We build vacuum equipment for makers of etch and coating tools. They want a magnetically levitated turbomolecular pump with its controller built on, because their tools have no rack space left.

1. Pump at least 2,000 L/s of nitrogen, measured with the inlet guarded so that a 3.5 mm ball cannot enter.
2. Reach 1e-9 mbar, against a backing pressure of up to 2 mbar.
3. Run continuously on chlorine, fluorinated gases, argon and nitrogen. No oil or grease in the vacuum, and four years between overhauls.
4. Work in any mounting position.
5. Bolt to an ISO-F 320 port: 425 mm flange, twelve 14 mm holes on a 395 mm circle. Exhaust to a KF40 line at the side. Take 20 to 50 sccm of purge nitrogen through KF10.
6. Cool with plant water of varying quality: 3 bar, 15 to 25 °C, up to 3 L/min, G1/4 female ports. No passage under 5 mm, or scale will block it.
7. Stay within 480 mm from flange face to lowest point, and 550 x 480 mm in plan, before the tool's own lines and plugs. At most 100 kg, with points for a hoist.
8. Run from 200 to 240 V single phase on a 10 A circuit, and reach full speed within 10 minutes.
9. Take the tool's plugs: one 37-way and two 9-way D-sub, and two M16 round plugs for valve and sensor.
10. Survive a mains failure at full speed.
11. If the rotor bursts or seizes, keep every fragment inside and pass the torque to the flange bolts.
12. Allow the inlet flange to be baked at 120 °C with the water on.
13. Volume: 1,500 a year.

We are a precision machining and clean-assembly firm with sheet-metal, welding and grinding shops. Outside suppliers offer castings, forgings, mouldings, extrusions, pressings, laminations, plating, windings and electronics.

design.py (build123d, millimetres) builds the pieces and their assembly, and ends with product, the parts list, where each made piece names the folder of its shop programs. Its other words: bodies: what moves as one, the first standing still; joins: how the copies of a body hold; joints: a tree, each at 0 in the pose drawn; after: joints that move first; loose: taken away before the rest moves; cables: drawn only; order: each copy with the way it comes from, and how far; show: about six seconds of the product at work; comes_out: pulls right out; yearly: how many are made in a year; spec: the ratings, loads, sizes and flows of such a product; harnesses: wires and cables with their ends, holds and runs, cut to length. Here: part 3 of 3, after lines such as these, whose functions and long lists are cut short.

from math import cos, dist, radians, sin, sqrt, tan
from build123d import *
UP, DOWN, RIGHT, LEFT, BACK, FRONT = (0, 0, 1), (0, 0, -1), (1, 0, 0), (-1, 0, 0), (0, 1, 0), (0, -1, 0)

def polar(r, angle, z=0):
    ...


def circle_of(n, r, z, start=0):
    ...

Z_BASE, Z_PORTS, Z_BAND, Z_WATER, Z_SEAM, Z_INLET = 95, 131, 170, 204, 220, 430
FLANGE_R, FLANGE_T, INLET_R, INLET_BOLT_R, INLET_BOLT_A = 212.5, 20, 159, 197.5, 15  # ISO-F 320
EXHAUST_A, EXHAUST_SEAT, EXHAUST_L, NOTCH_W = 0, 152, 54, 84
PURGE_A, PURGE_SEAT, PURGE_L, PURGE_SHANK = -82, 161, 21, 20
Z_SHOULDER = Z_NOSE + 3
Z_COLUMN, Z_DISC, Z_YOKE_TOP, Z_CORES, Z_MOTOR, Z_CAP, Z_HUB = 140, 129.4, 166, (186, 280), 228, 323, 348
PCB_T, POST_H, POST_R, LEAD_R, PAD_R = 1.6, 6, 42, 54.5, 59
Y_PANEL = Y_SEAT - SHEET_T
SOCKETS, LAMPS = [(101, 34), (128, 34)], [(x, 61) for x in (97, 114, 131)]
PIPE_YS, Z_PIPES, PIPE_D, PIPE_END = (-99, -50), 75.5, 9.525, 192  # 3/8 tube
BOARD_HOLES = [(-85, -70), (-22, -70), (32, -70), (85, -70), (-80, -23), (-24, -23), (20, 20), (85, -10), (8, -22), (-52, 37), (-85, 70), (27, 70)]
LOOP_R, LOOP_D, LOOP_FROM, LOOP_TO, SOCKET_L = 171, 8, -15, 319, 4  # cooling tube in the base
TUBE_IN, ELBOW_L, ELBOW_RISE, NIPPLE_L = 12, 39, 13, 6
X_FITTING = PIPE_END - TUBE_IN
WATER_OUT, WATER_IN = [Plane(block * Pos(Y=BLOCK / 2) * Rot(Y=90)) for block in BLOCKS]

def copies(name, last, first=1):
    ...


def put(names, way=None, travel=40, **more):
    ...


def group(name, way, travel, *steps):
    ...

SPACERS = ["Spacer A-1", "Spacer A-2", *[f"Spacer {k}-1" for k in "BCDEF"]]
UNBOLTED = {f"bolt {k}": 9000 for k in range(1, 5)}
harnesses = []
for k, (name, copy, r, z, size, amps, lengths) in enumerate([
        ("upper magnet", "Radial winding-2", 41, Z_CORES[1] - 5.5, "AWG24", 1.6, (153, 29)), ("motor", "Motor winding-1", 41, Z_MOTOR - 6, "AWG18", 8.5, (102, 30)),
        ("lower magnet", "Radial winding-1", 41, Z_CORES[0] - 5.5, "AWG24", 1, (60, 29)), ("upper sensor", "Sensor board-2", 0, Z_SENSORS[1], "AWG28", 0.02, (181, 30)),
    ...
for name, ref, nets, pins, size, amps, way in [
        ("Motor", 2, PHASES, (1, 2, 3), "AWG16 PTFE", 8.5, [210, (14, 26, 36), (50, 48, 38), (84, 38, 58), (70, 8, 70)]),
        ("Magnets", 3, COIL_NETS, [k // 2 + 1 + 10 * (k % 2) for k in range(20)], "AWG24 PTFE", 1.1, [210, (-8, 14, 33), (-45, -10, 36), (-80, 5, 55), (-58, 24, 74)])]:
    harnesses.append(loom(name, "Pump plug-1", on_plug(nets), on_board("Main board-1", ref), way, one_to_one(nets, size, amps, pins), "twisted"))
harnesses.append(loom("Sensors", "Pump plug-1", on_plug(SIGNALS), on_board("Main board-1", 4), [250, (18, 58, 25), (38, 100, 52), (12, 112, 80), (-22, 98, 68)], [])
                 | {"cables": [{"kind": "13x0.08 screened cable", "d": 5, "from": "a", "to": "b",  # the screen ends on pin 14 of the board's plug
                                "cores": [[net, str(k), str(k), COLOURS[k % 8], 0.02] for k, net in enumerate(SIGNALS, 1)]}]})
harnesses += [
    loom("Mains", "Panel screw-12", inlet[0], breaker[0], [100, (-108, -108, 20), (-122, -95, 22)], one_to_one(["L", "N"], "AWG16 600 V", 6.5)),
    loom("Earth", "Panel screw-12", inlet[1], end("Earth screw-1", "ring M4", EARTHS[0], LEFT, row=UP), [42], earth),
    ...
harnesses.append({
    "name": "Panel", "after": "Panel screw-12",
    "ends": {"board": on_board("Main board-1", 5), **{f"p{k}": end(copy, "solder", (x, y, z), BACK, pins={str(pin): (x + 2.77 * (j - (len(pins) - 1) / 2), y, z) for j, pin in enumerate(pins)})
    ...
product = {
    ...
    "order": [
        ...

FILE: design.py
        *group("controller", DOWN, 130,
               put("Housing-1"), put("Gap pad-1", UP, 100), put("Main board-1", UP, 100), put(copies("Board screw", len(BOARD_HOLES)), UP),
               put(copies("Earth lock washer", 3), UP), put(copies("Earth screw", 3), UP),
               *group("power panel", FRONT, 50, put("Power panel-1"), put("Earth stud-1", FRONT), put(["Breaker-1", "Mains inlet-1", "Blank plate-1"], FRONT),
                      put(copies("Inlet screw", 4), FRONT), put(copies("Panel nut", 4), BACK), put("Earth lock washer-4", BACK), put("Earth nut-1", BACK)),
               *group("signal panel", FRONT, 50, put("Signal panel-1"),
                      put(["Remote socket-1", *copies("Serial socket", 2), "Valve socket-1", "Sensor socket-1", *copies("Lamp", 3)], FRONT),
                      put(copies("Jack screw", 6), FRONT), put(copies("Panel nut", 10, 5) + copies("Socket nut", 2), BACK)),
               put(copies("Panel screw", 12), FRONT),
               *group("supply", UP, 90, put("Power supply-1"), put("Cold plate-1", UP), put(copies("Supply screw", 4), UP),
                      put(["Brake resistor-1", "Thermal cut-out-1", "Plate thermistor-1"], DOWN), put(copies("Brake screw", 2) + copies("Lug screw", 3), DOWN)),
               put(copies("Cold plate screw", 2), UP), put(copies("Water pipe", 2), RIGHT, 400), put(copies("Pipe clamp", 2), UP), put(copies("Clamp screw", 8), UP),
               put(["Water adaptor-1", "Hose elbow-1"], RIGHT), put(["Water adaptor-2", "Water elbow-1"], LEFT), put("Lid-1", UP), put(copies("Lid screw", 4), UP)),
        put(copies("Housing screw", 3), DOWN, 120), put("Hose nipple-1", polar(1, LOOP_FROM)), put("Hose-1", RIGHT), put("Exhaust cap-1", polar(1, EXHAUST_A)),
        put("Purge cap-1", polar(1, PURGE_A)), put("Inlet cover-1", UP), put(copies("Cover washer", 4), UP), put(copies("Cover bolt", 4), UP, 50),
        *[put(f"Cover nut-{k}", path=[(0, 0, -18), way]) for k, way in enumerate(circle_of(4, 50, 0, INLET_BOLT_A), 1)]],
    "harnesses": harnesses,
    "cables": [{"d": 1.6, "finish": "stainless steel", "through": [  # the chain of the socket's cap
        ["frame", (SOCKETS[1][0], Y_PANEL - 17, SOCKETS[1][1]), FRONT], ["frame", (114, Y_PANEL - 22, 10), LEFT],
        ["frame", (SOCKETS[0][0], Y_PANEL - 17, SOCKETS[0][1]), BACK]]}],
    "spec": {
        "mates": [["Casing-1", "ISO-F320 flange", (0, 0, Z_INLET), UP],
                  ["Exhaust port-1", "KF40 flange", polar(EXHAUST_SEAT + EXHAUST_L, EXHAUST_A, Z_PORTS), polar(1, EXHAUST_A)],
                  ["Purge port-1", "KF10 flange", polar(PURGE_SEAT + PURGE_L, PURGE_A, Z_PORTS), polar(1, PURGE_A)],
                  ["Water block-1", "G1/4"], ["Water adaptor-2", "G1/4"]],
        "vacuum": ["Casing-1", "Base-1", "Bottom cover-1", "Exhaust port-1", "Purge port-1", "Feedthrough-1"], "mbar": 1e-9,
        "bake_c": 120,  # at the inlet flange only, uncovered and with the water on
        "wetted": ["Casing-1", "Inlet screen-1", "Inlet mesh-1", "Rotor-1", "Rotor screw-1", "Rotor washer-1", "Shaft-1", "Upper stator-1", "Middle stator-1", "Lower stator-1",
                   *SPACERS, "Drag stator-1", "Column-1", "Base-1", "Exhaust port-1"],  # the purge keeps these gases out of the column
        "meets": ["N2", "Ar", "Cl2", "CF4"], "rpm": 25000, "volts": 230, "watts": 1200, "grams": 90000, "size": [None, 2 * FLANGE_R, None],
        "flows": [{"of": "water", "bar": 3, "bore": 5, "in": (-X_FITTING - 40, PIPE_YS[1], Z_PIPES), "out": tuple(WATER_OUT.offset(-4).origin)},
                  {"of": "water", "bar": 3, "bore": 5, "in": (X_FITTING + 40, PIPE_YS[0], Z_PIPES), "out": (-X_FITTING - ELBOW_L, PIPE_YS[0], Z_PIPES - 22)},
                  {"of": "nitrogen", "in": (60, 0, Z_SHOULDER + 5), "out": polar(EXHAUST_SEAT + EXHAUST_L - 8, EXHAUST_A, Z_PORTS)},
                  {"of": "nitrogen", "in": polar(PURGE_SEAT + PURGE_L - 6, PURGE_A, Z_PORTS), "out": polar(LEAD_R, 240, Z_CORES[1])}]},
    "show": [{"move": UNBOLTED, "seconds": 1}, {"move": {"uncover": 450}, "seconds": 1}, {"light": True, "seconds": 0.5},
             {"move": {"spin": 1440}, "seconds": 3.5, "steady": True}],
}
